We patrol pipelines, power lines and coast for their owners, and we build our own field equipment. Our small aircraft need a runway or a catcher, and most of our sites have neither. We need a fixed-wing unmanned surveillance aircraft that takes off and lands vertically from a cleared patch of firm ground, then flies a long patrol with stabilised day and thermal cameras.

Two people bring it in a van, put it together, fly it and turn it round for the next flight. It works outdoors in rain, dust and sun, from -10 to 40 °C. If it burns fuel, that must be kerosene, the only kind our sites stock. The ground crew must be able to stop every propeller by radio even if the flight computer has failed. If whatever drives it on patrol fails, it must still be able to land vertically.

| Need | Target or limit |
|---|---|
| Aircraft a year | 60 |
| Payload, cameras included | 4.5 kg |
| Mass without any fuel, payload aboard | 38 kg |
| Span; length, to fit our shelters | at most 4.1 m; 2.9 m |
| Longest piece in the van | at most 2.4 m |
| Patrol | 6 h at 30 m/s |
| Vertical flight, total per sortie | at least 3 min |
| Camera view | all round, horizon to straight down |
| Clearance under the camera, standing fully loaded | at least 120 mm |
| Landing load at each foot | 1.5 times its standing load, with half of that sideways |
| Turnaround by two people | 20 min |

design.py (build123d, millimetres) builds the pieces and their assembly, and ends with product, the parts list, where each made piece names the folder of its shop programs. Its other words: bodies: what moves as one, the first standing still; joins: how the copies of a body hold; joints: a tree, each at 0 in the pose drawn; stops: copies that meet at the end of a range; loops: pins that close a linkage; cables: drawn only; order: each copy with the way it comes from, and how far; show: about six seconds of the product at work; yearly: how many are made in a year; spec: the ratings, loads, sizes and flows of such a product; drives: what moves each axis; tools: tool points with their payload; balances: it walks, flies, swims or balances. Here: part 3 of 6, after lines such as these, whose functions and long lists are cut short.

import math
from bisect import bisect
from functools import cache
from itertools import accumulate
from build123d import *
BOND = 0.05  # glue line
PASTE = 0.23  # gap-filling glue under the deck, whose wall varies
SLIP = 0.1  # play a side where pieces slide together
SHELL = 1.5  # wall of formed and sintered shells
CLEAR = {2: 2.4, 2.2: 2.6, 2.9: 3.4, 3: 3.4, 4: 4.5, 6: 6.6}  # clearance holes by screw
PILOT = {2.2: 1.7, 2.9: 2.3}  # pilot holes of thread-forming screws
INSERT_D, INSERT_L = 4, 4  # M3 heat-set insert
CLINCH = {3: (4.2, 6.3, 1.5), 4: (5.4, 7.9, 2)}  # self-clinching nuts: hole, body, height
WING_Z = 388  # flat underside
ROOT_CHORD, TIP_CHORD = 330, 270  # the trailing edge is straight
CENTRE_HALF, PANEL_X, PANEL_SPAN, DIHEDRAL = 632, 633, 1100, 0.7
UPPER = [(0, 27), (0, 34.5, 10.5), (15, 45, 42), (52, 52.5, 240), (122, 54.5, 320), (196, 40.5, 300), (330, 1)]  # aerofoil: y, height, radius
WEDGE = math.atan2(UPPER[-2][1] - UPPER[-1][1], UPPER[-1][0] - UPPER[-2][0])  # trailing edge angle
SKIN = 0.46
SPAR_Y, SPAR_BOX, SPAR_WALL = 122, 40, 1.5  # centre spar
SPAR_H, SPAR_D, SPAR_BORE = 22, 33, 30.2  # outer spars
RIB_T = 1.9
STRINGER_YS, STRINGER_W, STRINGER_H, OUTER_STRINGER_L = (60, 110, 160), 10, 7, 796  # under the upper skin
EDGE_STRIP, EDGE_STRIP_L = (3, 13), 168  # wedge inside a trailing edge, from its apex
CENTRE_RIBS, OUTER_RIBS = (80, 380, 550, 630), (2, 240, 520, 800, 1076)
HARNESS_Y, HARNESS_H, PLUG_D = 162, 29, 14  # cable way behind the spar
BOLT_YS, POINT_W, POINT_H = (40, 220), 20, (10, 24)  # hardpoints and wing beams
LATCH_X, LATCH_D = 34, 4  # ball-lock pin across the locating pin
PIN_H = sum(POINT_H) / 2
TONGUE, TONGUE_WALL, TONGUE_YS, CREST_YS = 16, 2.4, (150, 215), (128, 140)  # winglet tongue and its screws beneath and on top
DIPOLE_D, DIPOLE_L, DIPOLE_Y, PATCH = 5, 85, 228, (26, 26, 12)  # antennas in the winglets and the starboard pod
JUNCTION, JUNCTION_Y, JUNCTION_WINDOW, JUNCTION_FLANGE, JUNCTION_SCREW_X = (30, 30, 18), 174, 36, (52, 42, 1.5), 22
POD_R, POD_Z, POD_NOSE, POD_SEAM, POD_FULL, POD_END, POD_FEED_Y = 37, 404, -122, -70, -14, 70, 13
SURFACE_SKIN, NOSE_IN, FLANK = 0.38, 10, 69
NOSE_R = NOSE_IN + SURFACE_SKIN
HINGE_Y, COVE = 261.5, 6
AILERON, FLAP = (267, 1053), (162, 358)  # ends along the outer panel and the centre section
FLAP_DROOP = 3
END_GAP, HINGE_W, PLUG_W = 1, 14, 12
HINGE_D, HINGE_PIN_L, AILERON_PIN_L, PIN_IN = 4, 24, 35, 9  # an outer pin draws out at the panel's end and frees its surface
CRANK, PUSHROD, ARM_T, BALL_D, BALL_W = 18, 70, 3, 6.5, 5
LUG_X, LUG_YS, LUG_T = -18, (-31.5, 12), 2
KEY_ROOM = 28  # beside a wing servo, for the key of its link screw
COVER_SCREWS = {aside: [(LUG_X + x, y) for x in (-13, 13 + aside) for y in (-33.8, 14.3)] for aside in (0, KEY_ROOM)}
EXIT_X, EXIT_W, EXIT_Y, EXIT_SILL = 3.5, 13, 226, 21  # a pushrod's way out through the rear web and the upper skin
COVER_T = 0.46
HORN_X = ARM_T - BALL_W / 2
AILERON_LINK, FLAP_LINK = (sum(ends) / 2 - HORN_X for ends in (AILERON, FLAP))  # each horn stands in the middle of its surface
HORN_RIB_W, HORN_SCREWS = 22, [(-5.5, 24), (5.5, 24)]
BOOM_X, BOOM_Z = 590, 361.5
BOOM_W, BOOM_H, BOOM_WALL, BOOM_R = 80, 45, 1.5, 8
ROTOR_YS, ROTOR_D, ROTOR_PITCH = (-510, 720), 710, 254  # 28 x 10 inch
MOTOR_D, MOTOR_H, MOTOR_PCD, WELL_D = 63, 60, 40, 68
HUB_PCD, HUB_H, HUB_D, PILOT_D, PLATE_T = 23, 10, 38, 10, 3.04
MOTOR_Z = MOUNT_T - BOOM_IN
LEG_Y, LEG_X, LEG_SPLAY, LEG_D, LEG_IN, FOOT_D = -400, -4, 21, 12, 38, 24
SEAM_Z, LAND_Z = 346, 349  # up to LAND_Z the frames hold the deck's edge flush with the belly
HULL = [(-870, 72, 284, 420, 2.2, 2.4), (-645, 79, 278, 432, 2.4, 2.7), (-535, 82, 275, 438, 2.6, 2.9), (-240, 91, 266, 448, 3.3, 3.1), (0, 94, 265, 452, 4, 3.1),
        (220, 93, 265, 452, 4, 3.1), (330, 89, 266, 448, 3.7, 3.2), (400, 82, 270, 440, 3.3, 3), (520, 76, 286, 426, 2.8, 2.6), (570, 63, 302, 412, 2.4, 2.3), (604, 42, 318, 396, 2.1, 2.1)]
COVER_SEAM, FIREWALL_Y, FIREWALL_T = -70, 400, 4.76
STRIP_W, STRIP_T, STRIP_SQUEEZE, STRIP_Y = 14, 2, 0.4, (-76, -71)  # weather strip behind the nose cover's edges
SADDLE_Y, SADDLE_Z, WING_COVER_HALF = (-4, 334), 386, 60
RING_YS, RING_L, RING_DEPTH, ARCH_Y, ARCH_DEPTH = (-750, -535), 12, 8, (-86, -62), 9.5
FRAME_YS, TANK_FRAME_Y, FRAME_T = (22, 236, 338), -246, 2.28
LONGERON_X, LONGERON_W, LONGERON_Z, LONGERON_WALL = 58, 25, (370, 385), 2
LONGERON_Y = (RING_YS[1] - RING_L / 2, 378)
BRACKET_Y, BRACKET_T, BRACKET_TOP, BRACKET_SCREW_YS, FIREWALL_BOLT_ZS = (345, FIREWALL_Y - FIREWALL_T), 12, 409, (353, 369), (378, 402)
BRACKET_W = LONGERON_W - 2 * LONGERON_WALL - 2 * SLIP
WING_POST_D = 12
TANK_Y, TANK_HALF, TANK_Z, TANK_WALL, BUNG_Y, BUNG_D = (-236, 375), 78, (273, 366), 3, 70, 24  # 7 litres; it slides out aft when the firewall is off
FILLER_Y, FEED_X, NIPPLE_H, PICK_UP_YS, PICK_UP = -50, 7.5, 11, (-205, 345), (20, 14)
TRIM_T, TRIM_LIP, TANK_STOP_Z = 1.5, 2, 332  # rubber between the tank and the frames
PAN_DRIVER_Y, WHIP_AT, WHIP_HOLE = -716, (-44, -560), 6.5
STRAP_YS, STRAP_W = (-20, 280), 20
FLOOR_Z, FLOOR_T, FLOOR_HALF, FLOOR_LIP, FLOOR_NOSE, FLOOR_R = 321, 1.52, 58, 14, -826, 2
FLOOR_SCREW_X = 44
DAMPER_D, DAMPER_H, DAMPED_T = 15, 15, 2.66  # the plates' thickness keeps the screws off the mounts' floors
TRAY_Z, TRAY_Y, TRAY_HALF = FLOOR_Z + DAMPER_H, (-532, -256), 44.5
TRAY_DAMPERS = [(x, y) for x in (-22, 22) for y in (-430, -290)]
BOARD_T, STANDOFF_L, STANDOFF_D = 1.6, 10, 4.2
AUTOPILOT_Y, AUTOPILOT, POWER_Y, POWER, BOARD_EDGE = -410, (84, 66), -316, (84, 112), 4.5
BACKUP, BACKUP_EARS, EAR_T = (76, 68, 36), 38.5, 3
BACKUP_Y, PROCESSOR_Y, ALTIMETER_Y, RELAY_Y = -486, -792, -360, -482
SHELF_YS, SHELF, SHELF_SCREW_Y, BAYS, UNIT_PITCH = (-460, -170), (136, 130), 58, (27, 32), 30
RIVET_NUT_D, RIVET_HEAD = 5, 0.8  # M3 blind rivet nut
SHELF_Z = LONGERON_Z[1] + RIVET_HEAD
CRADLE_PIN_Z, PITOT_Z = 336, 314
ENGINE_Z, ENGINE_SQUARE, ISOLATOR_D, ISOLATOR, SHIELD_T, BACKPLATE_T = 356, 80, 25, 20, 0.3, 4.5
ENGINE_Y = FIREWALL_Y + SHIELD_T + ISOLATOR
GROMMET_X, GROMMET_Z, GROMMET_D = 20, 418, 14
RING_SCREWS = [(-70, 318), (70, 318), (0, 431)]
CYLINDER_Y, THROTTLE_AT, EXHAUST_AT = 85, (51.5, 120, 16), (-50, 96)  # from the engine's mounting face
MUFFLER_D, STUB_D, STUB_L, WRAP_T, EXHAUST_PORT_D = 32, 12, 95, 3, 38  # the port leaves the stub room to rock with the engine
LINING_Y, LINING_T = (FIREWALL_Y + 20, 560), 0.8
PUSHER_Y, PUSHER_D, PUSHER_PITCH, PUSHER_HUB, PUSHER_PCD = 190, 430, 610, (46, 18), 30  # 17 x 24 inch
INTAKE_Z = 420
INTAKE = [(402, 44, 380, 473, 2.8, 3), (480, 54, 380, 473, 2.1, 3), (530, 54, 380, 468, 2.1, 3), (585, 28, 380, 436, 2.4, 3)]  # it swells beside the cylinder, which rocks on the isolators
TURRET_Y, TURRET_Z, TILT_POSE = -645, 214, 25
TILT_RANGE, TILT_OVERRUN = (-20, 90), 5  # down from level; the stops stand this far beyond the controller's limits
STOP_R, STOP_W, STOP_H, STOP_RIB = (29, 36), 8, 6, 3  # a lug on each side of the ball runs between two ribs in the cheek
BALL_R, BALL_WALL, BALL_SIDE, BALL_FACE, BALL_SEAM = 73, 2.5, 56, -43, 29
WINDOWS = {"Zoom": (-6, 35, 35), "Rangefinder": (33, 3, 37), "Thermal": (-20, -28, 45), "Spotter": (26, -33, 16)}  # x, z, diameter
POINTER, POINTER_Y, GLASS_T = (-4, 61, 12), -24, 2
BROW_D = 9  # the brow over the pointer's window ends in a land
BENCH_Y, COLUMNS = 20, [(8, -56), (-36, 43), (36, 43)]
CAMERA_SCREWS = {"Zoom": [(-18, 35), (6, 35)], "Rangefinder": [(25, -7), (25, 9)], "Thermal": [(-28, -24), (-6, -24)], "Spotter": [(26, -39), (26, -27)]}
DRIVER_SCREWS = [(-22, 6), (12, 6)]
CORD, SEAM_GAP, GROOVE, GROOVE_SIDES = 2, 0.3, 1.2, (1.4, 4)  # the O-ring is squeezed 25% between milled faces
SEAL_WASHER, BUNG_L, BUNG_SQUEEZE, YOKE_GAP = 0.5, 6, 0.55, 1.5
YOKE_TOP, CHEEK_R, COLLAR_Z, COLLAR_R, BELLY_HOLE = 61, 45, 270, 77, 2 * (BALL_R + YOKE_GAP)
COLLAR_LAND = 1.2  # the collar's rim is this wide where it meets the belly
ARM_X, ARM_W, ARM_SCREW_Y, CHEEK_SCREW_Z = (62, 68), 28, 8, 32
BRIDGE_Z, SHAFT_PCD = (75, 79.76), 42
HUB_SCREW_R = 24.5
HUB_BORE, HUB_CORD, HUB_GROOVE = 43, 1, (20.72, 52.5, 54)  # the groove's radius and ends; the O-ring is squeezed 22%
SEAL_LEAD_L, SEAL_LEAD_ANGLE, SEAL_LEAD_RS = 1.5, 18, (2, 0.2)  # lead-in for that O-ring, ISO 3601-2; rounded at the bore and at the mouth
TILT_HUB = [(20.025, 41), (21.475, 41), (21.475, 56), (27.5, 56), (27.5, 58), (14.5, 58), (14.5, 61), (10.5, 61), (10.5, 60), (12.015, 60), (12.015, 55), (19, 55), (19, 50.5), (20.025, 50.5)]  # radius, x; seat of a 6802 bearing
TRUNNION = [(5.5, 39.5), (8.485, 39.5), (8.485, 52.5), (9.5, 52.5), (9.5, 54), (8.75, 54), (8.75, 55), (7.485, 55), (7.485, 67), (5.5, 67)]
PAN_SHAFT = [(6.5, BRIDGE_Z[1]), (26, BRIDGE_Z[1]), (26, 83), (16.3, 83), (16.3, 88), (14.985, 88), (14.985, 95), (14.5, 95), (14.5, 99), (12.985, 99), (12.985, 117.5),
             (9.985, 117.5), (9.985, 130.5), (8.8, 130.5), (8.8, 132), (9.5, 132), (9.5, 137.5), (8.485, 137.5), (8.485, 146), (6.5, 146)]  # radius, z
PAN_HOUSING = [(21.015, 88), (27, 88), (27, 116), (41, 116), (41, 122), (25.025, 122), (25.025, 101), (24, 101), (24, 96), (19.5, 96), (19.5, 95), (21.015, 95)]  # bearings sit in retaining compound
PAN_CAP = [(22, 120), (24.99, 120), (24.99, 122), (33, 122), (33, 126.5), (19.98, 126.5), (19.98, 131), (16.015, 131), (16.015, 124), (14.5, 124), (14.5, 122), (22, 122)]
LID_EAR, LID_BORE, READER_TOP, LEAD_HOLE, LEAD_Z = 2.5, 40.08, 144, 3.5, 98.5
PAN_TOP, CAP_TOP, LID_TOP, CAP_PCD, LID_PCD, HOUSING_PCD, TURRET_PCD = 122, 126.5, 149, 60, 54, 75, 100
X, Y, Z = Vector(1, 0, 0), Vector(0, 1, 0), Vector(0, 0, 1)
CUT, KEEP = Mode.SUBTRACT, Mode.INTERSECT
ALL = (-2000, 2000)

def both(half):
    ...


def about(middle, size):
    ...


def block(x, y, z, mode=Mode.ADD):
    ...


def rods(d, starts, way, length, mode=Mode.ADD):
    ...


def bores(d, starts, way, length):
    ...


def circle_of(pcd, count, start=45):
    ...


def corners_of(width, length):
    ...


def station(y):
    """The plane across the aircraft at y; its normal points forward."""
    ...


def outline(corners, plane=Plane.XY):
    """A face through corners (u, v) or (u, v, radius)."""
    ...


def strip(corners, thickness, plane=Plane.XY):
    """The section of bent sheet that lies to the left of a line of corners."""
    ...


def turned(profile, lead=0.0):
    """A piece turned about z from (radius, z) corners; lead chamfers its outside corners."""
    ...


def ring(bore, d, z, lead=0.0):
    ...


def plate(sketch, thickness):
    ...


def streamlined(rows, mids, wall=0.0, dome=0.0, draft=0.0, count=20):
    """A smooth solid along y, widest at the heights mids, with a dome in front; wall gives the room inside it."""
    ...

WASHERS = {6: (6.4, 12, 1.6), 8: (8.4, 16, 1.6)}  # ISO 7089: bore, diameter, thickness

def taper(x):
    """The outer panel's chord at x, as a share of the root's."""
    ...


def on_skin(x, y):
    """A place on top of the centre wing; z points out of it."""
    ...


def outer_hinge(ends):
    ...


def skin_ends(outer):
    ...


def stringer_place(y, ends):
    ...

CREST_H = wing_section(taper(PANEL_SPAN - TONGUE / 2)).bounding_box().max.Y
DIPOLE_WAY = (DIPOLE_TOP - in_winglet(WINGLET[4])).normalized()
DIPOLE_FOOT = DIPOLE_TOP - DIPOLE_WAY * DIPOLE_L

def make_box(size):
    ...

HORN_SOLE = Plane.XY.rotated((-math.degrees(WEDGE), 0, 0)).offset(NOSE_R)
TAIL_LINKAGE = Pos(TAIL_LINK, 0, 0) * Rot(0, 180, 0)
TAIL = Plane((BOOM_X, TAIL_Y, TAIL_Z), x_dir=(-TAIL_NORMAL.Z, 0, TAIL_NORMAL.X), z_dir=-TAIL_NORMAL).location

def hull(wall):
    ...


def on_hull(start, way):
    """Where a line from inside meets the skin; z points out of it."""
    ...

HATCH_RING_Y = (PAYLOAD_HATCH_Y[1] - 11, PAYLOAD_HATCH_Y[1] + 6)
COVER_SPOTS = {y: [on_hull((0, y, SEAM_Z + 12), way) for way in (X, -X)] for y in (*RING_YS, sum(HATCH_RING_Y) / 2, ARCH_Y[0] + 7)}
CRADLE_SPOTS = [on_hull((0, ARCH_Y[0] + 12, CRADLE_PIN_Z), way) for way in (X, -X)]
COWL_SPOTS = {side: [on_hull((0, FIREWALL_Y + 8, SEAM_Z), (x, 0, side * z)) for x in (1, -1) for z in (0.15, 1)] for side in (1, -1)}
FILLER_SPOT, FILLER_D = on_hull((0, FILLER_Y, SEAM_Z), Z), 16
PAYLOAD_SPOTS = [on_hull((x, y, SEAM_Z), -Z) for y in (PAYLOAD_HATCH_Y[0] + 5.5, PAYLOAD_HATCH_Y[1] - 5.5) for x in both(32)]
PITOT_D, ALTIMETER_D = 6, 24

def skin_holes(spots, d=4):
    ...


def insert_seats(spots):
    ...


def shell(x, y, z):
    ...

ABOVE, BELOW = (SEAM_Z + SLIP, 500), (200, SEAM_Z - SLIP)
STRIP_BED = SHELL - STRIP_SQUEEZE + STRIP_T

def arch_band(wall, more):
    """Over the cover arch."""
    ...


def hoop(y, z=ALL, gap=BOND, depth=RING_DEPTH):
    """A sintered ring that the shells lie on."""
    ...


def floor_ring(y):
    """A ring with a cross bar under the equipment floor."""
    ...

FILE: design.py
def longeron_ways(y, wall=3):
    for x in both(LONGERON_X):
        block(about(x, LONGERON_W + 2 * wall), y, (LONGERON_Z[0] - wall, LONGERON_Z[1] + wall))
        block(about(x, LONGERON_W + 2 * SLIP), ALL, (LONGERON_Z[0] - SLIP, LONGERON_Z[1] + SLIP), CUT)


def make_bay_ring():
    with BuildPart() as part:
        add(floor_ring(RING_YS[1]))
        longeron_ways(about(RING_YS[1], RING_L))
        insert_seats(PAYLOAD_SPOTS[:2])
    return part.part


def make_hatch_ring():
    with BuildPart() as part:
        add(hoop(HATCH_RING_Y, (200, SEAM_Z + 19)))
        insert_seats(PAYLOAD_SPOTS[2:] + COVER_SPOTS[sum(HATCH_RING_Y) / 2])
    return part.part


def make_cover_arch():
    with BuildPart() as part:
        add(hoop(ARCH_Y, (CRADLE_PIN_Z - 10, LAND_Z), depth=ARCH_DEPTH))
        add(hoop(ARCH_Y, (LAND_Z, 500), PASTE, ARCH_DEPTH))
        add(arch_band(0, 0.4), mode=CUT)
        for side in (1, -1):
            block((side * LONGERON_X, side * 85), ARCH_Y, about(sum(LONGERON_Z) / 2, 6))
        longeron_ways(ARCH_Y)
        insert_seats(COVER_SPOTS[ARCH_Y[0] + 7] + CRADLE_SPOTS)
    return part.part


def make_cowl_ring():
    with BuildPart() as part:
        add(hoop((FIREWALL_Y, FIREWALL_Y + 15)))
        rods(9, [(x, FIREWALL_Y, z) for x, z in RING_SCREWS], Y, 12)
        bores(PILOT[2.9], [(x, FIREWALL_Y, z) for x, z in RING_SCREWS], Y, 10)
        insert_seats(COWL_SPOTS[1] + COWL_SPOTS[-1])
    return part.part


COWL_Y = (FIREWALL_Y + 0.4, HULL[-1][0] - 1)
SCOOP_MIDS = [INTAKE_Z] * len(INTAKE)
EXHAUST_PORT = [(EXHAUST_AT[0], ENGINE_Y + EXHAUST_AT[1], 200)]


def make_upper_cowl():
    """With the scoop that leads cooling air over the cylinder."""
    with BuildPart() as scoop:
        add(streamlined(INTAKE, SCOOP_MIDS))
        block(ALL, (INTAKE[0][0] + 1, INTAKE[-1][0] - 1), ALL, KEEP)
    with BuildPart() as part:
        add(hull(0))
        block(ALL, COWL_Y, ABOVE, KEEP)
        add(scoop.part)
        add(hull(SHELL), mode=CUT)
        add(streamlined(INTAKE, SCOOP_MIDS, SHELL), mode=CUT)
        skin_holes(COWL_SPOTS[1])
    return part.part


def make_lower_cowl():
    with BuildPart() as part:
        add(shell(ALL, COWL_Y, BELOW))
        bores(EXHAUST_PORT_D, EXHAUST_PORT, Z, 135)
        skin_holes(COWL_SPOTS[-1])
    return part.part


def make_upper_lining():
    """Reflecting cloth between the engine and the cowl. Both linings are laid in strips and drawn whole"""
    with BuildPart() as part:
        add(hull(SHELL + BOND))
        add(streamlined(INTAKE, SCOOP_MIDS, SHELL + BOND))
        block(ALL, LINING_Y, ABOVE, KEEP)
        add(hull(SHELL + LINING_T), mode=CUT)
        add(streamlined(INTAKE, SCOOP_MIDS, SHELL + LINING_T), mode=CUT)
    return part.part


def make_lower_lining():
    with BuildPart() as part:
        add(hull(SHELL + BOND))
        block(ALL, LINING_Y, BELOW, KEEP)
        add(hull(SHELL + LINING_T), mode=CUT)
        bores(EXHAUST_PORT_D, EXHAUST_PORT, Z, 135)
    return part.part


def make_turret_collar():
    """Its rim follows the belly and ends in a land, behind which the glue is faired."""
    rim = [on_hull((x, TURRET_Y + y, SEAM_Z), -Z).position for x, y in circle_of(2 * (COLLAR_R - COLLAR_LAND), 24, -90)[:13]]
    side, (front, back) = [(p.Y, p.Z) for p in rim], about(TURRET_Y, 2 * COLLAR_R + 2)
    with BuildPart() as part:
        add(ring(BELLY_HOLE, 2 * COLLAR_R, (COLLAR_Z, FLOOR_Z - 5)).moved(Pos(0, TURRET_Y, 0)))
        with BuildSketch(Plane.YZ):
            with BuildLine():
                Spline(*side)
                Polyline(side[-1], (back, side[-1][1]), (back, TURRET_Z), (front, TURRET_Z), (front, side[0][1]), side[0])
            make_face()
        extrude(amount=COLLAR_R + 1, both=True, mode=KEEP)
        add(hull(-SLIP), mode=CUT)
    return part.part


def bulkhead(y):
    """The room inside the shells at y as a flat sketch (x, z)."""
    below, above = (station(y).to_local_coords((hull(SHELL + gap) & Face.make_rect(1000, 1200, station(y))).face()) for gap in (BOND, PASTE))
    with BuildSketch() as wall:
        add(below)
        Rectangle(400, 2 * LAND_Z, mode=KEEP)
        add(above)
    return wall.sketch


def frame_blank(y):
    """A bulkhead with ways for the longerons."""
    with BuildSketch() as frame:
        add(bulkhead(y))
        with Locations(*[(x, sum(LONGERON_Z) / 2) for x in both(LONGERON_X)]):
            Rectangle(LONGERON_W + 2 * SLIP, LONGERON_Z[1] - LONGERON_Z[0] + 2 * SLIP, mode=CUT)
    return frame.sketch


def tank_corners(more=0.0):
    half, low, high = TANK_HALF + more, TANK_Z[0] - more, TANK_Z[1] + more
    return [(-half, low, 56 + more), (half, low, 56 + more), (half, high, 14 + more), (-half, high, 14 + more)]


def make_wing_frame(number):
    with BuildSketch() as frame:
        add(frame_blank(FRAME_YS[number] + FRAME_T))
        Rectangle(400, 2 * (SADDLE_Z - 0.5), mode=KEEP)
        with Locations((0, LONGERON_Z[1] + SLIP)):
            Rectangle(2 * LONGERON_X + LONGERON_W + 16, 2.5, align=(Align.CENTER, Align.MIN))
        add(outline(tank_corners(TRIM_T)), mode=CUT)
        with Locations((0, LONGERON_Z[0] + 7)):
            SlotOverall(76, 10, mode=CUT)  # cable way
    return plate(frame.sketch, FRAME_T)


def make_aft_frame():
    with BuildSketch() as frame:
        add(frame_blank(FRAME_YS[2] + FRAME_T))
        add(outline(tank_corners(TRIM_T)), mode=CUT)
        with Locations((0, LONGERON_Z[0] + 32)):
            RectangleRounded(80, 60, 6, mode=CUT)  # way for cables and cooling air
    return plate(frame.sketch, FRAME_T)


def make_frame_trim():
    with BuildPart() as part:
        for z in (-1, FRAME_T):
            extrude(outline(tank_corners(TRIM_T + TRIM_LIP), Plane.XY.offset(z)), 1, dir=Z)
        extrude(outline(tank_corners(TRIM_T)), FRAME_T, dir=Z)
        extrude(outline(tank_corners()), 5, both=True, mode=CUT)
    return part.part


FLOOR_TAB = 60


def make_tank_frame():
    bed = (hull(STRIP_BED) & Face.make_rect(1000, 1200, station(TANK_FRAME_Y))).bounding_box().max.X - 0.2
    with BuildSketch() as frame:
        add(frame_blank(TANK_FRAME_Y))
        with Locations(*[(x, SEAM_Z) for x in both(bed + 5)]):
            Rectangle(10, STRIP_W + 1, mode=CUT)  # for the weather strip
        with Locations((0, FLOOR_Z - FLOOR_T / 2)):
            Rectangle(FLOOR_TAB + 2 * SLIP, FLOOR_T + 2 * SLIP, mode=CUT)
        for z, width, height in ((402, 84, 64), (295, 84, 30)):
            with Locations((0, z)):
                RectangleRounded(width, height, 12, mode=CUT)
        with Locations(*[(x, 345) for x in both(58)]):
            Circle(16, mode=CUT)
    return plate(frame.sketch, FRAME_T)


ENGINE_BOLTS = [(x, ENGINE_Z + z) for x, z in corners_of(ENGINE_SQUARE, ENGINE_SQUARE)]
FIREWALL_BOLTS = [(x, z) for x in both(-LONGERON_X) for z in FIREWALL_BOLT_ZS]
GROMMETS, TANK_STOP = [(x, GROMMET_Z) for x in both(GROMMET_X)], [(0, TANK_STOP_Z)]

def bracket_outline():
    (front, back), low, top = BRACKET_Y, LONGERON_Z[0] + LONGERON_WALL + SLIP, LONGERON_Z[1] - LONGERON_WALL - BOND
    return outline([(front, low + 1), (front + 1, low), (back, low), (back, BRACKET_TOP), (back - BRACKET_T, BRACKET_TOP), (back - BRACKET_T, top, 5), (front + 1, top), (front, top - 1)], Plane.YZ)


def make_engine_bracket():
    """Bonded and screwed into a longeron's end. The firewall is bolted to it, and comes off with the engine."""
    with BuildPart() as part:
        extrude(bracket_outline(), BRACKET_W / 2, both=True)
        bores(4, [(0, y, LONGERON_Z[0]) for y in BRACKET_SCREW_YS], Z, 20)
        bores(6, [(0, BRACKET_Y[1], z) for z in FIREWALL_BOLT_ZS], -Y, BRACKET_T + 4)
    return part.part


def make_firewall():
    with BuildSketch() as wall:
        add(bulkhead(FIREWALL_Y))
        for spots, d in ((ENGINE_BOLTS + FIREWALL_BOLTS + TANK_STOP, CLEAR[6]), (RING_SCREWS, CLEAR[2.9]), (GROMMETS, GROMMET_D)):
            with Locations(*spots):
                Circle(d / 2, mode=CUT)
    return plate(wall.sketch, FIREWALL_T)


def make_heat_shield():
    with BuildSketch() as shield:
        with Locations((0, ENGINE_Z)):
            RectangleRounded(ENGINE_SQUARE + 24, ENGINE_SQUARE + 24, 12)
        with Locations(*ENGINE_BOLTS, *TANK_STOP):
            Circle(CLEAR[6] / 2, mode=CUT)
    return plate(shield.sketch, SHIELD_T)


def make_grommet(wall):
    r = GROMMET_D / 2
    return turned([(r - 1.5, -1.5), (r + 2, -1.5), (r + 2, 0), (r, 0), (r, wall), (r + 2, wall), (r + 2, wall + 1.5), (r - 1.5, wall + 1.5)])


SHELF_SCREW_YS = [y + end for y in SHELF_YS for end in both(SHELF_SCREW_Y)]


def make_longeron():
    with BuildPart() as part:
        block(both(LONGERON_W / 2), LONGERON_Y, LONGERON_Z)
        block(both(LONGERON_W / 2 - LONGERON_WALL), ALL, (LONGERON_Z[0] + LONGERON_WALL, LONGERON_Z[1] - LONGERON_WALL), CUT)
        bores(WING_POST_D + 0.1, [(0, y, 0) for y in BOLT_YS], Z, 500)
        bores(RIVET_NUT_D, [(0, y, LONGERON_Z[1]) for y in SHELF_SCREW_YS], -Z, 3)
        bores(CLEAR[4], [(0, y, LONGERON_Z[1]) for y in BRACKET_SCREW_YS], -Z, 3)
    return part.part


WING_POST = [(3, LONGERON_Z[0] - 2), (9, LONGERON_Z[0] - 2), (9, LONGERON_Z[0]), (WING_POST_D / 2, LONGERON_Z[0]), (WING_POST_D / 2, WING_Z + POINT_H[0]), (3, WING_Z + POINT_H[0])]


def make_wing_post():
    return turned(WING_POST)


CRADLE_PIN = [(1.7, 0), (7, 0), (7, 8), (5, 14), (3.25, 14), (3.25, 2), (1.7, 2)]


def make_cradle_pin():
    return turned(CRADLE_PIN)


def tank_body(wall):
    with BuildPart() as part:
        extrude(outline(tank_corners(-wall), station(TANK_Y[0] + wall)), TANK_Y[1] - TANK_Y[0] - 2 * wall, dir=Y)
        fillet(part.faces().filter_by(Axis.Y).edges(), 12 - wall)
    return part.part


def make_fuel_tank():
    with BuildPart() as part:
        add(tank_body(0))
        add(tank_body(TANK_WALL), mode=CUT)
        bores(BUNG_D, [(0, BUNG_Y, TANK_Z[1])], -Z, 2 * TANK_WALL)
    return part.part


TEE_Z = TANK_Z[0] + TANK_WALL + PICK_UP[1] / 2


def make_tank_fitting():
    """Barbed rubber bung with the filling passage, the vent, and a stalk whose foot is the tee of both pick-ups."""
    r, tee = BUNG_D / 2 + 0.3, TEE_Z - TANK_Z[1]
    with BuildPart() as part:
        add(turned([(0, -8), (r - 1, -8), (r + 1.2, -4.2), (r, -4.2), (r, 0), (17, 0), (17, 3), (0, 3)]))
        add(make_box((22, 22, NIPPLE_H + 5)))
        rods(6, [(FEED_X, 0, tee - 4)], Z, -tee)
        for d, x, y, foot, way in ((5, 0, -4, -8, -Y), (3, FEED_X, 0, tee, -Y), (2.5, 0, 5, -8, Y)):
            bores(d, [(x, y, foot - 2)], Z, NIPPLE_H - foot + 2 + d / 2)
            bores(d - 0.2, [(x, y, NIPPLE_H)], way, 12)
        bores(2.8, [(FEED_X, -4, tee)], Y, 8)
    return part.part


def make_filler_valve():
    return turned([(0, -18), (FILLER_D / 2 - BOND, -18), (FILLER_D / 2 - BOND, 0), (11, 0), (10, 1.2), (5, 1.2), (5, 0), (0, 0)])


def make_tank_strap():
    def loop(more):
        edge, top = LONGERON_X + LONGERON_W / 2 + more, LONGERON_Z[1] + more
        return outline([*tank_corners(more)[:2], (TANK_HALF + more, TANK_Z[1] - 9), (edge, top), (-edge, top), (-TANK_HALF - more, TANK_Z[1] - 9)], station(0))

    with BuildPart() as part:
        extrude(loop(1), STRAP_W / 2, both=True)
        extrude(loop(0), STRAP_W, both=True, mode=CUT)
    return part.part


def floor_line():
    under, r = FLOOR_Z - FLOOR_T, FLOOR_R + FLOOR_T
    return [(-FLOOR_HALF, under + FLOOR_LIP), (-FLOOR_HALF, under, r), (FLOOR_HALF, under, r), (FLOOR_HALF, under + FLOOR_LIP)]


FLOOR_Y = (RING_YS[0] - RING_L / 2, TANK_FRAME_Y - 0.5)
TURRET_DAMPERS = [(x, y + TURRET_Y) for x, y in circle_of(TURRET_PCD, 4)]


def unit_screws(y):
    return [(x, y) for x in both(UNIT_PITCH / 2)]


PAYLOAD_SCREWS = unit_screws(ALTIMETER_Y) + unit_screws(RELAY_Y)
FLOOR_TONGUES = [(both(36), (FLOOR_NOSE, FLOOR_Y[0] + 1)), (both(FLOOR_TAB / 2), (FLOOR_Y[1] - 1, TANK_FRAME_Y + FRAME_T + 2))]
FLOOR_HOLES = {84: [(0, TURRET_Y)], 30: [(0, -568)], 24: [(0, -400), (0, -320)], CLINCH[4][0]: TURRET_DAMPERS + TRAY_DAMPERS,
               CLEAR[3]: [(x, y) for x in both(FLOOR_SCREW_X) for y in RING_YS] + unit_screws(PROCESSOR_Y) + unit_screws(PAN_DRIVER_Y), CLINCH[3][0]: PAYLOAD_SCREWS, WHIP_HOLE: [WHIP_AT]}


def make_equipment_floor():
    z = (FLOOR_Z - FLOOR_T, FLOOR_Z)
    with BuildPart() as part:
        extrude(strip(floor_line(), FLOOR_T, station(FLOOR_Y[0])), FLOOR_Y[1] - FLOOR_Y[0], dir=Y)
        for x, y in FLOOR_TONGUES:
            block(x, y, z)
        for d, spots in FLOOR_HOLES.items():
            bores(d, [(x, y, z[0]) for x, y in spots], Z, FLOOR_T)
    return part.part


def board_holes(size):
    return corners_of(size[0] - 2 * BOARD_EDGE, size[1] - 2 * BOARD_EDGE)


STANDOFFS = [(x, y + middle) for middle, size in ((AUTOPILOT_Y, AUTOPILOT), (POWER_Y, POWER)) for x, y in board_holes(size)]
BACKUP_SCREWS = [(0, BACKUP_Y + y) for y in both(BACKUP_EARS)]


def make_avionics_tray():
    with BuildSketch() as tray:
        with Locations((0, sum(TRAY_Y) / 2)):
            RectangleRounded(2 * TRAY_HALF, TRAY_Y[1] - TRAY_Y[0], 6)
        for spots, d in ((TRAY_DAMPERS, CLEAR[4]), (STANDOFFS + BACKUP_SCREWS, STANDOFF_D)):
            with Locations(*spots):
                Circle(d / 2, mode=CUT)
        with Locations((0, -360)):
            RectangleRounded(56, 112, 10, mode=CUT)
    return plate(tray.sketch, DAMPED_T)


def board(size):
    with BuildSketch() as laminate:
        Rectangle(*size)
        with Locations(*board_holes(size)):
            Circle(1.6, mode=CUT)
    return plate(laminate.sketch, BOARD_T)


def make_autopilot_board():
    return board(AUTOPILOT)


def make_power_board():
    return board(POWER)


BAY_SPOTS = corners_of(2 * BAYS[0], 2 * BAYS[1])


def make_equipment_shelf():
    with BuildSketch() as shelf:
        RectangleRounded(*SHELF, 5)
        with Locations(*corners_of(2 * LONGERON_X, 2 * SHELF_SCREW_Y), *[(x + u, y) for x, y in BAY_SPOTS for u in both(UNIT_PITCH / 2)]):
            Circle(CLEAR[3] / 2, mode=CUT)
        with Locations(*BAY_SPOTS):
            SlotOverall(42, 20, rotation=90, mode=CUT)
    return plate(shelf.sketch, FLOOR_T)


def make_unit(width, length, height, fins=0):
    """A boxed piece of equipment with two M3 holes beneath."""
    with BuildPart() as part:
        with BuildSketch():
            RectangleRounded(width, length, 3)
        extrude(amount=height)
        chamfer(part.edges().group_by(Axis.Z)[-1], 1)
        for k in range(fins):
            block(about((k - (fins - 1) / 2) * 6, 3.5), ALL, (height - 5, height), CUT)
        bores(3, [(x, y, 0) for x, y in unit_screws(0)], Z, 8)
    return part.part


def make_hung_unit(width, length, height, fins=0):
    """Equipment under the floor; its two screws sit in wells and are reached through the payload hatch."""
    with BuildPart() as part:
        add(make_unit(width, length, height, fins))
        bores(CLEAR[3], [(x, y, 0) for x, y in unit_screws(0)], Z, EAR_T)
        bores(7, [(x, y, EAR_T) for x, y in unit_screws(0)], Z, height)
    return part.part


def make_backup_battery():
    with BuildPart() as part:
        with BuildSketch():
            SlotCenterToCenter(2 * BACKUP_EARS, 9, rotation=90)
            with Locations(*[(0, y) for y in both(BACKUP_EARS)]):
                Circle(CLEAR[3] / 2, mode=CUT)
        extrude(amount=EAR_T)
        add(make_box(BACKUP))
    return part.part


def make_fuel_pump():
    with BuildPart() as part:
        add(make_unit(48, 52, 10))
        rods(24, [(-10, -26, 21)], Y, 52)  # pump
        rods(18, [(13, -22, 18)], Y, 44)  # filter
    return part.part


def make_cut_off():
    with BuildPart() as part:
        add(make_unit(48, 44, 20))
        rods(7, [(-14, 0, 20)], Z, 34)  # its own antenna
    return part.part


def make_whip():
    return turned([(0, -8), (WHIP_HOLE / 2 - BOND, -8), (WHIP_HOLE / 2 - BOND, 0), (6, 0), (6, 12), (4, 16), (3.5, 78), (2, 80), (0, 80)])


def make_altimeter():
    with BuildPart() as part:
        add(make_hung_unit(50, 30, 24))
        rods(ALTIMETER_D - 4, [(0, 0, 24)], Z, 24)
    return part.part


def make_pitot_tube():
    return turned([(0, 0), (PITOT_D / 2, 0), (PITOT_D / 2, 204), (1.2, 210), (0.8, 210), (0.8, 190), (0, 190)])


# ---------------------------------------------------------------- engine, from the middle of its mounting face

def exhaust(mode=Mode.ADD):
    """Header, muffler and stub."""
    rods(18, [(0, CYLINDER_Y, 22)], (-1, 0, -0.5), 54, mode)
    rods(MUFFLER_D, [(EXHAUST_AT[0], 42, -6)], Y, 68, mode)
    rods(STUB_D, [(*EXHAUST_AT, -6)], -Z, STUB_L, mode)


def make_exhaust_wrap():
    """Keeps the heat of the muffler and of the stub, which ends well outside, from the cowls."""
    with BuildPart() as part:
        rods(MUFFLER_D + 2 * WRAP_T, [(EXHAUST_AT[0], 43, -6)], Y, 66)
        rods(STUB_D + 2 * WRAP_T, [(*EXHAUST_AT, -6)], -Z, STUB_L - 20)
        exhaust(CUT)
    return part.part


def make_engine():
    x, y, z = THROTTLE_AT
    lugs = [(x - LUG_T / 2, y - PUSHROD + lug, z + LUG_X) for lug in LUG_YS]
    with BuildPart() as part:
        with BuildSketch(station(0)):
            RectangleRounded(ENGINE_SQUARE + 16, ENGINE_SQUARE + 16, 8)
            with Locations(*corners_of(ENGINE_SQUARE, ENGINE_SQUARE)):
                Circle(CLEAR[6] / 2, mode=CUT)
        extrude(amount=-BACKPLATE_T)
        revolve(outline([(0, 4), (42, 4), (42, 32, 3), (31, 32), (31, 136, 8), (19, 146), (17, 178), (0, 178)]), Axis.Y)  # generator, crankcase, nose bearing
        extrude(outline([(-30, 0), (-30, -50, 16), (30, -50, 16), (30, 0)], station(34)), -94)  # crank chamber and oil pump
        rods(58, [(0, CYLINDER_Y, 0)], Z, 88)  # bore 50, stroke 40
        rods(76, [(0, CYLINDER_Y, 40 + 6 * k) for k in range(8)], Z, 2)  # fins
        rods(16, [(0, CYLINDER_Y, 88)], Z, 16)  # plug cap
        rods(24, [(0, y, 0)], X, x + 9)  # throttle body
        rods(12, [(x, y, 0)], Z, z - 0.5)
        rods(7, lugs, -X, 24)  # posts for the throttle servo
        exhaust()
        bores(9, [(*EXHAUST_AT, -30)], -Z, STUB_L)
        bores(18, [(x + 9, y, 0)], -X, 4)
        bores(2, lugs, -X, 6)
        bores(5.06, [(x, y, z)], -Z, 14)
        bores(15.06, [(0, 178, 0)], -Y, 60)
    return part.part


def make_crankshaft():
    with BuildPart() as part:
        rods(15, [(0, 118.1, 0)], Y, 61)
        rods(44, [(0, 179, 0)], Y, PUSHER_Y - 179)
        rods(PILOT_D, [(0, PUSHER_Y, 0)], Y, PUSHER_HUB[1] + 4)
        bores(4, [(PUSHER_SEAT * Pos(x, y, PUSHER_HUB[1])).position for x, y in circle_of(PUSHER_PCD, 6)], -Y, 11)
    return part.part


PUSHER_SEAT = Plane((0, PUSHER_Y + PUSHER_HUB[1], 0), x_dir=Z, z_dir=-Y).location


def make_throttle_lever():
    with BuildPart() as part:
        with BuildSketch(Plane.YZ):
            with Locations((0, -CRANK / 2)):
                SlotCenterToCenter(CRANK, 8, rotation=90)
        extrude(amount=ARM_T)
        rods(5, [(0, 0, 0)], -X, 13.9)
        bores(3, [(0, 0, -CRANK)], X, ARM_T)
    return part.part


# ---------------------------------------------------------------- turret, from the ball's centre

def drilled(piece, *patterns):
    """A turned piece with circles of holes along its axis: (diameter, spots)."""
    with BuildPart() as part:
        add(piece)
        for d, spots in patterns:
            bores(d, [(x, y, 0) for x, y in spots], Z, 200)
    return part.part


CAP_SCREWS, LID_SCREWS, HOUSING_SCREWS, SHAFT_SCREWS = circle_of(CAP_PCD, 4), circle_of(LID_PCD, 2, 0), circle_of(HOUSING_PCD, 4, 0), circle_of(SHAFT_PCD, 4)
HUB_SCREWS = circle_of(2 * HUB_SCREW_R, 4)
ARM_SCREWS = corners_of(sum(ARM_X), 2 * ARM_SCREW_Y)
LEAD = 0.3


def make_pan_housing():
    with BuildPart() as part:
        add(drilled(turned(PAN_HOUSING, LEAD), (3, CAP_SCREWS + HOUSING_SCREWS)))
        bores(LEAD_HOLE, [(0, 0, LEAD_Z)], -Y, 30)  # the motor's leads
    return part.part


def make_pan_cap():
    return drilled(turned(PAN_CAP, LEAD), (CLEAR[3], CAP_SCREWS), (3, LID_SCREWS))


def make_pan_shaft():
    return drilled(turned(PAN_SHAFT, LEAD), (CLEAR[3], SHAFT_SCREWS))


def make_tilt_hub():
    with BuildPart() as part:
        add(drilled(turned(TILT_HUB, LEAD), (CLEAR[2.2], HUB_SCREWS)))
        add(ring(2 * HUB_GROOVE[0], HUB_BORE + 1, HUB_GROOVE[1:]), mode=CUT)
    return part.part


def make_hub_seal():
    with BuildPart() as part:
        Torus((HUB_GROOVE[0] + HUB_BORE / 2) / 2, HUB_CORD / 2)
    return part.part


def make_trunnion():
    return turned(TRUNNION, LEAD)


def make_bung(bore=0):
    """Shuts the inner end of a trunnion."""
    r, end = TRUNNION[0]
    return ring(bore, 2 * (r + BUNG_SQUEEZE), (end, end + BUNG_L))


def make_pan_lid():
    """One bore centres it on the cap's boss and takes the encoder's reader."""
    profile = [(LID_BORE / 2, CAP_TOP), (22, CAP_TOP), (22, LID_TOP), (6.6, LID_TOP), (6.6, LID_TOP - 2), (18.5, LID_TOP - 2), (18.5, READER_TOP), (LID_BORE / 2, READER_TOP)]
    with BuildPart() as part:
        with BuildSketch(Plane.XY.offset(CAP_TOP)):
            SlotCenterToCenter(LID_PCD, 9)
            Circle(21, mode=CUT)
            with Locations(*LID_SCREWS):
                Circle(CLEAR[3] / 2, mode=CUT)
        extrude(amount=LID_EAR)
        add(turned(profile))
        bores(4, [(0, 16, 146)], Z, 5)  # the encoder's lead
    return part.part


def make_pan_nut():
    with BuildPart() as part:
        add(turned([(9.5, 0), (11.8, 0), (13.5, 1.5), (13.5, 6), (9.5, 6)]))
        with PolarLocations(13.5, 4):
            Box(3, 3, 14, mode=CUT)
    return part.part


def make_turret_plate():
    with BuildSketch() as mount:
        RectangleRounded(88, 88, 9)
        Circle(33.3, mode=CUT)
        for spots, d in ((HOUSING_SCREWS, CLEAR[3]), (circle_of(TURRET_PCD, 4), CLEAR[4])):
            with Locations(*spots):
                Circle(d / 2, mode=CUT)
    return plate(mount.sketch, DAMPED_T)


def make_torque_stator(d, bore, stack, coil):
    """Lamination stack from z = 0, with an end winding on each side."""
    r, a, b = d / 2, bore / 2 + 1.3, d / 2 - 1.6
    return turned([(a, -coil), (b, -coil), (b, 0), (r, 0), (r, stack), (b, stack), (b, stack + coil), (a, stack + coil), (a, stack), (bore / 2, stack), (bore / 2, 0), (a, 0)])


def make_slip_ring_body():
    return turned([(0, -6), (3.03, -6), (3.03, -14), (6, -14), (6, -2), (6.5, -2), (6.5, 0), (12, 0), (12, 2), (0, 2)])


def make_slip_ring_rotor():
    return turned([(0, -20), (3.9, -20), (3.9, -14.3), (3, -14.3), (3, -6.1), (0, -6.1)])


def make_yoke_bridge():
    with BuildSketch() as bridge:
        RectangleRounded(2 * ARM_X[1] + 3, ARM_W, 5)
        Circle(26)
        with Locations(*ARM_SCREWS):
            Circle(CLEAR[3] / 2, mode=CUT)
        with Locations(*SHAFT_SCREWS):
            Circle(1.5, mode=CUT)
        with Locations((-27, 0)):
            SlotCenterToCenter(56, 6, mode=CUT)  # cable way
    return plate(bridge.sketch, BRIDGE_Z[1] - BRIDGE_Z[0])


ARM_WINDOW = (55, 10, 24)  # middle, width, length


def make_yoke_arm():
    """Lies flat: y runs up the arm, z outward along the tilt axis."""
    thick = ARM_X[1] - ARM_X[0]
    with BuildPart() as part:
        with BuildSketch():
            Circle(ARM_W / 2)
            Rectangle(ARM_W, BRIDGE_Z[0], align=(Align.CENTER, Align.MIN))
            Circle(7.5, mode=CUT)
            with Locations((0, ARM_WINDOW[0])):
                SlotOverall(ARM_WINDOW[2], ARM_WINDOW[1], rotation=90, mode=CUT)
            with Locations(*[(x, CHEEK_SCREW_Z) for x in both(ARM_SCREW_Y)]):
                Circle(1.5, mode=CUT)
        extrude(amount=thick)
        bores(3, [(x, BRIDGE_Z[0], thick / 2) for x in both(ARM_SCREW_Y)], -Y, 10)
        bores(3, [(0, 0, thick / 2)], -Y, ARM_W)
    return part.part


def yoke_body(wall):
    with BuildPart() as part:
        add(turned([(0, -46 + wall), (BALL_SIDE, -46 + wall), (BALL_R - wall, -33 + wall / 2), (BALL_R - wall, YOKE_TOP + wall), (0, YOKE_TOP + wall)]))
        with BuildSketch(Plane.YZ):
            Circle(CHEEK_R - wall)
            Rectangle(2 * (CHEEK_R - wall), 80, align=(Align.CENTER, Align.MIN))
            with Locations((0, YOKE_TOP - 8 - 2 * wall)):
                Rectangle(200, 30, align=(Align.CENTER, Align.MIN))
        extrude(amount=100, both=True, mode=KEEP)
    return part.part


def make_yoke_cover():
    """A cheek with half of the band that runs round under the collar. Its two ribs stop the ball before it winds up its harness."""
    screws = [(ARM_X[1], y, CHEEK_SCREW_Z) for y in both(ARM_SCREW_Y)]
    swing = (TILT_RANGE[1] - TILT_RANGE[0]) / 2 + TILT_OVERRUN
    with BuildPart() as room:
        add(yoke_body(SHELL))
        with Locations(*[Rot(way * swing, 0, 0) * Pos(0, way * (STOP_W + STOP_RIB) / 2, -STOP_R[0]) for way in (1, -1)]):
            Box(BALL_R, STOP_RIB, CHEEK_R, align=(Align.MIN, Align.CENTER, Align.MAX), mode=CUT)
    with BuildPart() as part:
        add(yoke_body(0))
        add(room.part, mode=CUT)
        block((-100, BALL_SIDE + 1), ALL, (-100, YOKE_TOP - 8), CUT)
        block((-100, 0.2), ALL, ALL, CUT)
        rods(9, screws, X, 3.7)
        bores(CLEAR[3], screws, X, 10)
        bores(6.4, [Vector(s) + X * 2 for s in screws], X, 10)
    return part.part


def ball_body(wall, side=None):
    with BuildPart() as part:
        Sphere(BALL_R - wall, rotation=(0, 90, 0))
        block(both(BALL_SIDE - (side or wall)), (BALL_FACE + 1.6 * wall, BALL_R), ALL, KEEP)
    return part.part


def seam_outline(inset, y=BALL_SEAM):
    with BuildSketch(station(y)) as rim:
        Circle(math.sqrt(BALL_R ** 2 - BALL_SEAM ** 2) - inset)
        Rectangle(2 * (BALL_SIDE - inset), 2 * BALL_R, mode=KEEP)
        fillet(rim.vertices(), 12 - inset)
    return rim.sketch


def hub_seat_section():
    """Half the section of a hub's seat with the lead-in for its O-ring, (x, radius)."""
    bore, start = HUB_BORE / 2, BALL_SIDE - SEAL_LEAD_L
    mouth = bore + SEAL_LEAD_L * math.tan(math.radians(SEAL_LEAD_ANGLE))
    return outline([(0, 0), (0, bore), (start, bore, SEAL_LEAD_RS[0]), (BALL_SIDE, mouth, SEAL_LEAD_RS[1]), (BALL_SIDE, mouth + 1), (BALL_R, mouth + 1), (BALL_R, 0)])


def make_front_ball_shell():
    x, z, d = POINTER
    with BuildPart() as room:
        add(ball_body(BALL_WALL, 5))
        block(ALL, (BALL_SEAM - 4, BALL_R), ALL, CUT)
        rods(9, [(x, BENCH_Y, z) for x, z in COLUMNS], -Y, BALL_R, CUT)
        rods(d + 3, [(x, POINTER_Y + 8, z)], -Y, BALL_R, CUT)
        rods(5.5, [(x, y, z) for x in (-BALL_SIDE, BALL_SIDE - 8) for y, z in HUB_SCREWS], X, 8, CUT)  # bosses keep the hubs' screw holes blind
    with BuildPart() as part:
        add(ball_body(0))
        block(ALL, (BALL_SEAM, BALL_R + 1), ALL, CUT)
        add(room.part, mode=CUT)
        with Locations(*[Rot(-sum(TILT_RANGE) / 2, 0, 0) * Pos(x, 0, -sum(STOP_R) / 2) for x in both(BALL_SIDE + STOP_H / 2)]):
            Box(STOP_H, STOP_W, STOP_R[1] - STOP_R[0])  # stop lugs
        extrude(seam_outline(5.2), 5, mode=CUT)
        extrude(seam_outline(GROOVE_SIDES[0]) - seam_outline(GROOVE_SIDES[1]), GROOVE, dir=-Y, mode=CUT)  # O-ring groove
        bores(d + 0.2, [(x, POINTER_Y, z)], -Y, 30)
        bores(8.2, [(x, POINTER_Y, z)], Y, 24)
        bores(BROW_D, [(x, POINTER_Y - GLASS_T - BROW_D / 2, z)], Z, d)
        for x, z, d in WINDOWS.values():
            bores(d + 0.2, [(x, BALL_FACE, z)], Y, GLASS_T)
            bores(d - 4, [(x, BALL_FACE, z)], Y, 6)
        for turn in (0, 180):
            revolve(hub_seat_section().rotate(Axis.Z, turn), Axis.X, mode=CUT)
        bores(PILOT[2.2], [(x, y, z) for x in (-BALL_SIDE, BALL_SIDE - 6) for y, z in HUB_SCREWS], X, 6)
        bores(INSERT_D, [(x, BENCH_Y, z) for x, z in COLUMNS], -Y, 8)
    return part.part


def make_rear_ball_shell():
    seam, bench = BALL_SEAM + SEAM_GAP, BENCH_Y + RIB_T
    with BuildPart() as room:
        add(ball_body(BALL_WALL, 5))
        block(ALL, (-BALL_R, seam + 3), ALL, CUT)
        extrude(seam_outline(6.5, seam + 4), 5)
        rods(9, [(x, 0, z) for x, z in COLUMNS], Y, BALL_R, CUT)
    with BuildPart() as part:
        add(ball_body(0))
        block(ALL, (-BALL_R, seam), ALL, CUT)
        add(room.part, mode=CUT)
        rods(9, [(x, bench, z) for x, z in COLUMNS], Y, seam - bench)
        bores(CLEAR[3], [(x, bench, z) for x, z in COLUMNS], Y, 40)
        bores(6.2, [(x, bench + 6, z) for x, z in COLUMNS], Y, 40)
    return part.part


def make_window(d):
    return turned([(0, 0), (d / 2, 0), (d / 2, GLASS_T), (0, GLASS_T)])


def make_ball_seal():
    path = seam_outline(sum(GROOVE_SIDES) / 2, 0).face().outer_wire()
    with BuildPart() as part:
        with BuildSketch(Plane(path @ 0, z_dir=path % 0)):
            Circle(CORD / 2)
        sweep(path=path)
    return part.part


def make_optical_bench():
    with BuildSketch() as bench:
        add(outline([(-37, -44, 8), (0, -61, 4), (14, -60, 4), (37, -44, 8), (37, 34), (42, 42, 3), (35, 50, 3), (-35, 50, 3), (-42, 42, 3), (-37, 34)]))
        with Locations(*COLUMNS, *sum(CAMERA_SCREWS.values(), [])):
            Circle(CLEAR[3] / 2, mode=CUT)
        with Locations(*DRIVER_SCREWS):
            Circle(CLEAR[3] / 2, mode=CUT)
        with Locations((-5, 6)):
            SlotOverall(20, 14, mode=CUT)  # cable way
    return plate(bench.sketch, RIB_T)


CAMERA_BODIES = {"Zoom": ((-26, 14), (17, 53)), "Rangefinder": ((17, 37), (-13, 15)), "Thermal": ((-37, 2), (-47, -6)), "Spotter": ((16, 36), (-43, -22))}  # x and z


def make_camera(kind):
    (x, z, d), (across, high) = WINDOWS[kind], CAMERA_BODIES[kind]
    with BuildPart() as part:
        block(across, (-23, BENCH_Y), high)
        fillet(part.edges().filter_by(Axis.Y), 4)
        rods(d - 6, [(x, -23, z)], -Y, 15.5)
        bores(d - 10, [(x, -38.5, z)], Y, 1.5)
        bores(3, [(x, BENCH_Y, z) for x, z in CAMERA_SCREWS[kind]], -Y, 7)
    return part.part


def make_gimbal_driver():
    bench = BENCH_Y + RIB_T
    with BuildPart() as part:
        block((-28, 22), (bench + 14, bench + 26), (-19, 27))
        rods(6, [(x, bench, z) for x, z in DRIVER_SCREWS], Y, 14)
        bores(3, [(x, bench, z) for x, z in DRIVER_SCREWS], Y, 7)
    return part.part


# ---------------------------------------------------------------- places

PORT, STARBOARD = 0, 1
SIDES = ((PORT, "Port", 1), (STARBOARD, "Starboard", -1))


def facing(point, way, x_dir=None):
    return Plane(point, x_dir=x_dir, z_dir=way).location


def across(place, own="X", middle=0.0):
    """The starboard place of a piece that is symmetric across its own X, Y or Z (about z = middle)."""
    plane = Plane(place * Pos(0, 0, middle))
    origin, x, z = (Vector(-v.X, v.Y, v.Z) for v in (plane.origin, plane.x_dir, plane.z_dir))
    return facing(origin, -z if own == "Z" else z, -x if own == "X" else x) * Pos(0, 0, -middle)


def pair(*places, own="X", middle=0.0):
    return [*places, *(across(place, own, middle) for place in places)]


def pattern(frame, spots, z, way=Z):
    return [frame * facing((x, y, z), way) for x, y in spots]


def on_booms(*places):
    return [Pos(sign * BOOM_X, 0, BOOM_Z) * place for sign in (1, -1) for place in places]


def on_side_walls(ys, z, out, way):
    """Places at the distance out from a boom's two side faces; way is 1 where they look outward."""
    return on_booms(*[facing((s * (BOOM_W / 2 + out), y, z), X * s * way) for s in (1, -1) for y in ys])


HERE = Location()
WING = Pos(0, 0, WING_Z)
OUTER = Pos(PANEL_X, 0, WING_Z) * Rot(0, -DIHEDRAL, 0)
ENGINE = Pos(0, ENGINE_Y, ENGINE_Z)
TURRET = Pos(0, TURRET_Y, TURRET_Z)
BALL = TURRET * Rot(TILT_POSE, 0, 0)
SPAR = WING * Pos(0, SPAR_Y, SKIN + BOND + SPAR_BOX / 2)
POD = Pos(BOOM_X, 0, POD_Z)
LEG = Pos(BOOM_X, LEG_Y, BOOM_Z)
LEG_SCREW_TIP = LEG_D / 2 / math.cos(math.radians(LEG_SPLAY)) + 1.9 * math.tan(math.radians(LEG_SPLAY))  # the rim of its point meets the slanted leg
CHEEKS = [TURRET, TURRET * Rot(0, 0, 180)]
AXLES = [cheek * Plane.YZ.location for cheek in CHEEKS]  # encoder side, motor side
HUBS = [BALL * Rot(0, 0, turn) * Plane.YZ.location for turn in (0, 180)]
ROTORS = on_booms(*[Pos(0, y, MOTOR_Z) for y in ROTOR_YS])
ROTOR_NAMES = ["port front rotor", "port rear rotor", "starboard front rotor", "starboard rear rotor"]
PARKED = Pos(0, 0, MOTOR_H) * Rot(0, 0, 90)
SHELVES = [Pos(0, y, SHELF_Z) for y in SHELF_YS]
UNITS = [shelf * Pos(x, y, FLOOR_T) for shelf in SHELVES for x, y in BAY_SPOTS]
SURFACES = [(OUTER, AILERON, 0), (WING, FLAP, -FLAP_DROOP)]
FLUSH = Pos(0, 0, -SHELL - 0.2)
EDGE = Pos(0, ROOT_CHORD + (UPPER[-1][1] - (SKIN + BOND) * (1 + 1 / math.cos(WEDGE))) / math.tan(WEDGE), SKIN + BOND) * Rot(-math.degrees(WEDGE) / 2, 0, 0)  # inside the trailing edge
JUNCTION_AT = WING * Pos(BOOM_X, JUNCTION_Y, 0)


def on_surfaces(places_at):
    return pair(*[frame * Pos(0, HINGE_Y, NOSE_R) * Rot(droop - math.degrees(WEDGE) / 2, 0, 0) * place for frame, ends, droop in SURFACES for place in places_at(*ends)])


def edge_strips(a, b):
    room = b - a - 2 * PLUG_W
    count = room // EDGE_STRIP_L
    return [Pos(a + PLUG_W + room * (k + 0.5) / count, (NOSE_IN - BOND) / math.sin(WEDGE / 2), 0) for k in range(count)]


# Each linkage is a parallelogram: the servo's shaft lies PUSHROD ahead of the hinge, and arm and horn are both CRANK long.
LINKAGES = [(OUTER * Pos(AILERON_LINK, HINGE_Y, NOSE_R), 180), (WING * Pos(FLAP_LINK, HINGE_Y, NOSE_R), 180 - FLAP_DROOP), (TAIL * TAIL_LINKAGE, 0)]
THROTTLE = (ENGINE * facing(THROTTLE_AT, -X, Z), 180)
CONTROLS = [f"{side} {surface}" for side in ("port", "starboard") for surface in ("aileron", "flap", "ruddervator")] + ["throttle"]
TRAVELS = [[-20, 20], [FLAP_DROOP - 25, FLAP_DROOP], [-25, 25]] * 2 + [[-40, 40]]
SERVO = Pos(0, -PUSHROD, 0)
SERVO_COVERS = [frame * SERVO * Pos(0, 0, -NOSE_R - COVER_T) for frame, _ in LINKAGES]
PIN_LOCKS = pair(*[frame * facing((*outer_hinge(ends), 0), -Z) for frame, ends, _ in SURFACES])


def eye(angle):
    return Pos(ARM_T + BALL_W / 2, CRANK * math.sin(math.radians(angle)), -CRANK * math.cos(math.radians(angle)))


def on_linkages(places_at, count=3, throttle=True):
    places = pair(*[frame * place for frame, angle in LINKAGES[:count] for place in places_at(angle)])
    return places + [THROTTLE[0] * place for place in places_at(THROTTLE[1]) if throttle]


def pane(x, z, y=BALL_FACE + GLASS_T):
    return BALL * facing((x, y, z), -Y)


def placed(piece, places):
    return [place * piece for place in places]


AT = {
    # wing
    "Centre upper skin": [WING],
    "Centre lower skin": [WING],
    "Port upper skin": [OUTER],
    "Port lower skin": [OUTER],
    "Starboard upper skin": [across(OUTER)],
    "Starboard lower skin": [across(OUTER)],
    "Centre nose strip": [WING],
    "Port nose strip": [OUTER],
    "Starboard nose strip": [across(OUTER)],
    "Centre stringer": [WING * stringer_place(y, skin_ends(outer=False)) for y in STRINGER_YS],
    "Outer stringer": pair(*[OUTER * stringer_place(y, [(x, taper(x)) for x in (0, OUTER_STRINGER_L)]) for y in STRINGER_YS]),
    "Centre edge strip": [WING * Pos(x, 0, 0) * EDGE for x in (0, *both((FLAP[1] + CENTRE_HALF) / 2))],
    "Outer edge strip": pair(OUTER * Pos(EDGE_STRIP_L / 2 + 10, 0, 0) * EDGE),
    "Centre spar": [SPAR],
    "Outer spar": pair(OUTER * facing((0, SPAR_Y, SPAR_H), X)),
    "Wing joiner": pair(OUTER * facing((0, SPAR_Y, SPAR_H), X)),
    "Joiner sleeve": pair(SPAR * Pos(CENTRE_HALF, 0, 0), own="Y"),
    "Centre web": [WING],
    "Outer web": pair(OUTER * Pos((OUTER_RIBS[-1] + RIB_T) / 2, 0, 0)),
    "Centre rib": pair(*[WING * Plane.YZ.offset(x - RIB_T / 2).location for x in CENTRE_RIBS], own="Z", middle=RIB_T / 2),
    "Root rib": pair(OUTER * Plane.YZ.offset(OUTER_RIBS[0]).location, own="Z", middle=RIB_T / 2),
    "Second rib": pair(OUTER * Plane.YZ.offset(OUTER_RIBS[1]).location, own="Z", middle=RIB_T / 2),
    "Third rib": pair(OUTER * Plane.YZ.offset(OUTER_RIBS[2]).location, own="Z", middle=RIB_T / 2),
    "Fourth rib": pair(OUTER * Plane.YZ.offset(OUTER_RIBS[3]).location, own="Z", middle=RIB_T / 2),

    "Tip rib": pair(OUTER * Plane.YZ.offset(OUTER_RIBS[4]).location, own="Z", middle=RIB_T / 2),
    "Boom hardpoint": pair(*[WING * Pos(BOOM_X, y, 0) for y in BOLT_YS], own="Y"),
    "Wing beam": [WING * Pos(0, y, 0) for y in BOLT_YS],
    "Locating pin": pair(OUTER * facing((OUTER_RIBS[0], BOLT_YS[1], PIN_H), -X, Y)),
    "Pin washer": pair(OUTER * facing((OUTER_RIBS[0] + RIB_T, BOLT_YS[1], PIN_H), X)),
    "Pin nut": pair(OUTER * facing((OUTER_RIBS[0] + RIB_T + WASHERS[6][2], BOLT_YS[1], PIN_H), X)),
    "Latch pin": pair(WING * Pos(BOOM_X + LATCH_X, BOLT_YS[1], POINT_H[1])),
    "Wing bolt": pair(*[WING * Pos(LONGERON_X, y, POINT_H[1]) for y in BOLT_YS]),
    "Boom bolt": pair(*[WING * Pos(BOOM_X, y, POINT_H[1]) for y in BOLT_YS]),
    "Key hole plug": pair(*[WING * on_skin(BOOM_X, y) for y in BOLT_YS]),
    "Port winglet": [OUTER * Pos(PANEL_SPAN, 0, 0)],
    "Starboard winglet": [across(OUTER * Pos(PANEL_SPAN, 0, 0))],
    "Winglet screw": pair(*pattern(OUTER, [(PANEL_SPAN - TONGUE / 2, y) for y in TONGUE_YS], 0, -Z), *pattern(OUTER, [(PANEL_SPAN - TONGUE / 2, y) for y in CREST_YS], CREST_H)),
    "Radio antenna": pair(OUTER * Pos(PANEL_SPAN, 0, 0) * facing(DIPOLE_FOOT, DIPOLE_WAY)),
    "Port front fairing": [HERE],
    "Port rear fairing": [HERE],
    "Starboard front fairing": [HERE],
    "Starboard rear fairing": [HERE],
    "Wing pod": pair(POD),
    "Light dome": [POD],
    "Antenna cap": [across(POD)],
    "Landing light": [POD * facing((0, POD_SEAM - 4, 0), -Y)],
    "Heading antenna": [across(POD * Pos(0, POD_SEAM - 4 - PATCH[1] / 2, -PATCH[2] / 2))],
    "Junction frame": pair(JUNCTION_AT * Pos(0, 0, SKIN + BOND)),
    "Harness junction": pair(JUNCTION_AT),
    "Junction screw": pair(*pattern(JUNCTION_AT, [(x, 0) for x in both(JUNCTION_SCREW_X)], -JUNCTION_FLANGE[2], -Z)),
    "Rib grommet": pair(*[WING * facing((x - RIB_T / 2, HARNESS_Y, HARNESS_H), X) for x in CENTRE_RIBS[:-1]], *[OUTER * facing((x, HARNESS_Y, HARNESS_H), X) for x in OUTER_RIBS[1:]]),
    "Wing socket": pair(WING * facing((CENTRE_RIBS[-1] - RIB_T / 2, HARNESS_Y, HARNESS_H), X, Y)),
    "Wing plug": pair(OUTER * facing((OUTER_RIBS[0] + RIB_T, HARNESS_Y, HARNESS_H), -X, -Y)),
    # control surfaces and linkages
    "Aileron": on_surfaces(lambda a, b: [Pos((a + b) / 2, 0, 0)])[0::2],
    "Flap": on_surfaces(lambda a, b: [Pos((a + b) / 2, 0, 0)])[1::2],
    "Surface rib": on_surfaces(lambda a, b: [Pos(a + PLUG_W / 2, 0, 0), Pos(b - PLUG_W / 2, 0, 0)]),
    "Horn rib": on_surfaces(lambda a, b: [Pos((a + b) / 2, 0, 0)]),
    "Surface edge strip": on_surfaces(edge_strips),
    "Hinge bush": on_surfaces(lambda a, b: [facing((a, 0, 0), -X), facing((b, 0, 0), X)]),
    "Hinge pin": on_surfaces(lambda a, b: [facing((a + PIN_IN, 0, 0), -X)]),
    "Aileron pin": on_surfaces(lambda a, b: [facing((b - PIN_IN, 0, 0), X)])[0::2],
    "Flap pin": on_surfaces(lambda a, b: [facing((b - PIN_IN, 0, 0), X)])[1::2],
    "Hinge insert": [lock * Pos(0, 0, -SKIN - BOND) for lock in PIN_LOCKS],
    "Hinge set screw": [lock * Pos(0, 0, 8 + HINGE_D / 2 - NOSE_R) for lock in PIN_LOCKS],
    "Hinge block": pair(*[frame * Pos(end + out, 0, 0) for frame, ends, _ in SURFACES for end, out in zip(ends, both(END_GAP + HINGE_W / 2))]),
    "Pin guide": pair(WING * Pos(CENTRE_HALF - 22, 0, 0)),
    "Control horn": on_linkages(lambda a: [Rot(a - 180, 0, 0) * Pos(HORN_X, 0, 0)], 2, throttle=False),
    "Horn screw": on_linkages(lambda a: pattern(Rot(a - 180, 0, 0) * Pos(HORN_X, 0, 0) * HORN_SOLE.location, HORN_SCREWS, SHELL), 2, throttle=False),
    "Pushrod hood": on_linkages(lambda a: [Pos(EXIT_X, -HINGE_Y, -NOSE_R)], 2, throttle=False),
    "Horn insert": on_linkages(lambda a: [eye(a) * facing((-BALL_W / 2, 0, 0), X)], throttle=False),
    "Port servo frame": [frame * SERVO for frame, _ in LINKAGES[:2]],
    "Starboard servo frame": [across(frame * SERVO) for frame, _ in LINKAGES[:2]],
    "Wing servo cover": pair(*SERVO_COVERS[:2], own="Z", middle=COVER_T / 2),
    "Tail servo cover": pair(SERVO_COVERS[2], own="Z", middle=COVER_T / 2),
    "Servo cover screw": pair(*[place for cover, aside in zip(SERVO_COVERS, (KEY_ROOM, KEY_ROOM, 0)) for place in pattern(cover, COVER_SCREWS[aside], 0, -Z)]),
    "Servo case": pair(*[frame * SERVO for frame, _ in LINKAGES], own="Z") + [THROTTLE[0] * SERVO],
    "Servo arm": pair(*[frame * SERVO * Rot(a, 0, 0) for frame, a in LINKAGES], own="Y") + [THROTTLE[0] * SERVO * Rot(THROTTLE[1], 0, 0)],
    "Servo screw": on_linkages(lambda a: pattern(SERVO, [(LUG_X, y) for y in LUG_YS], -LUG_T / 2, -Z), throttle=False),
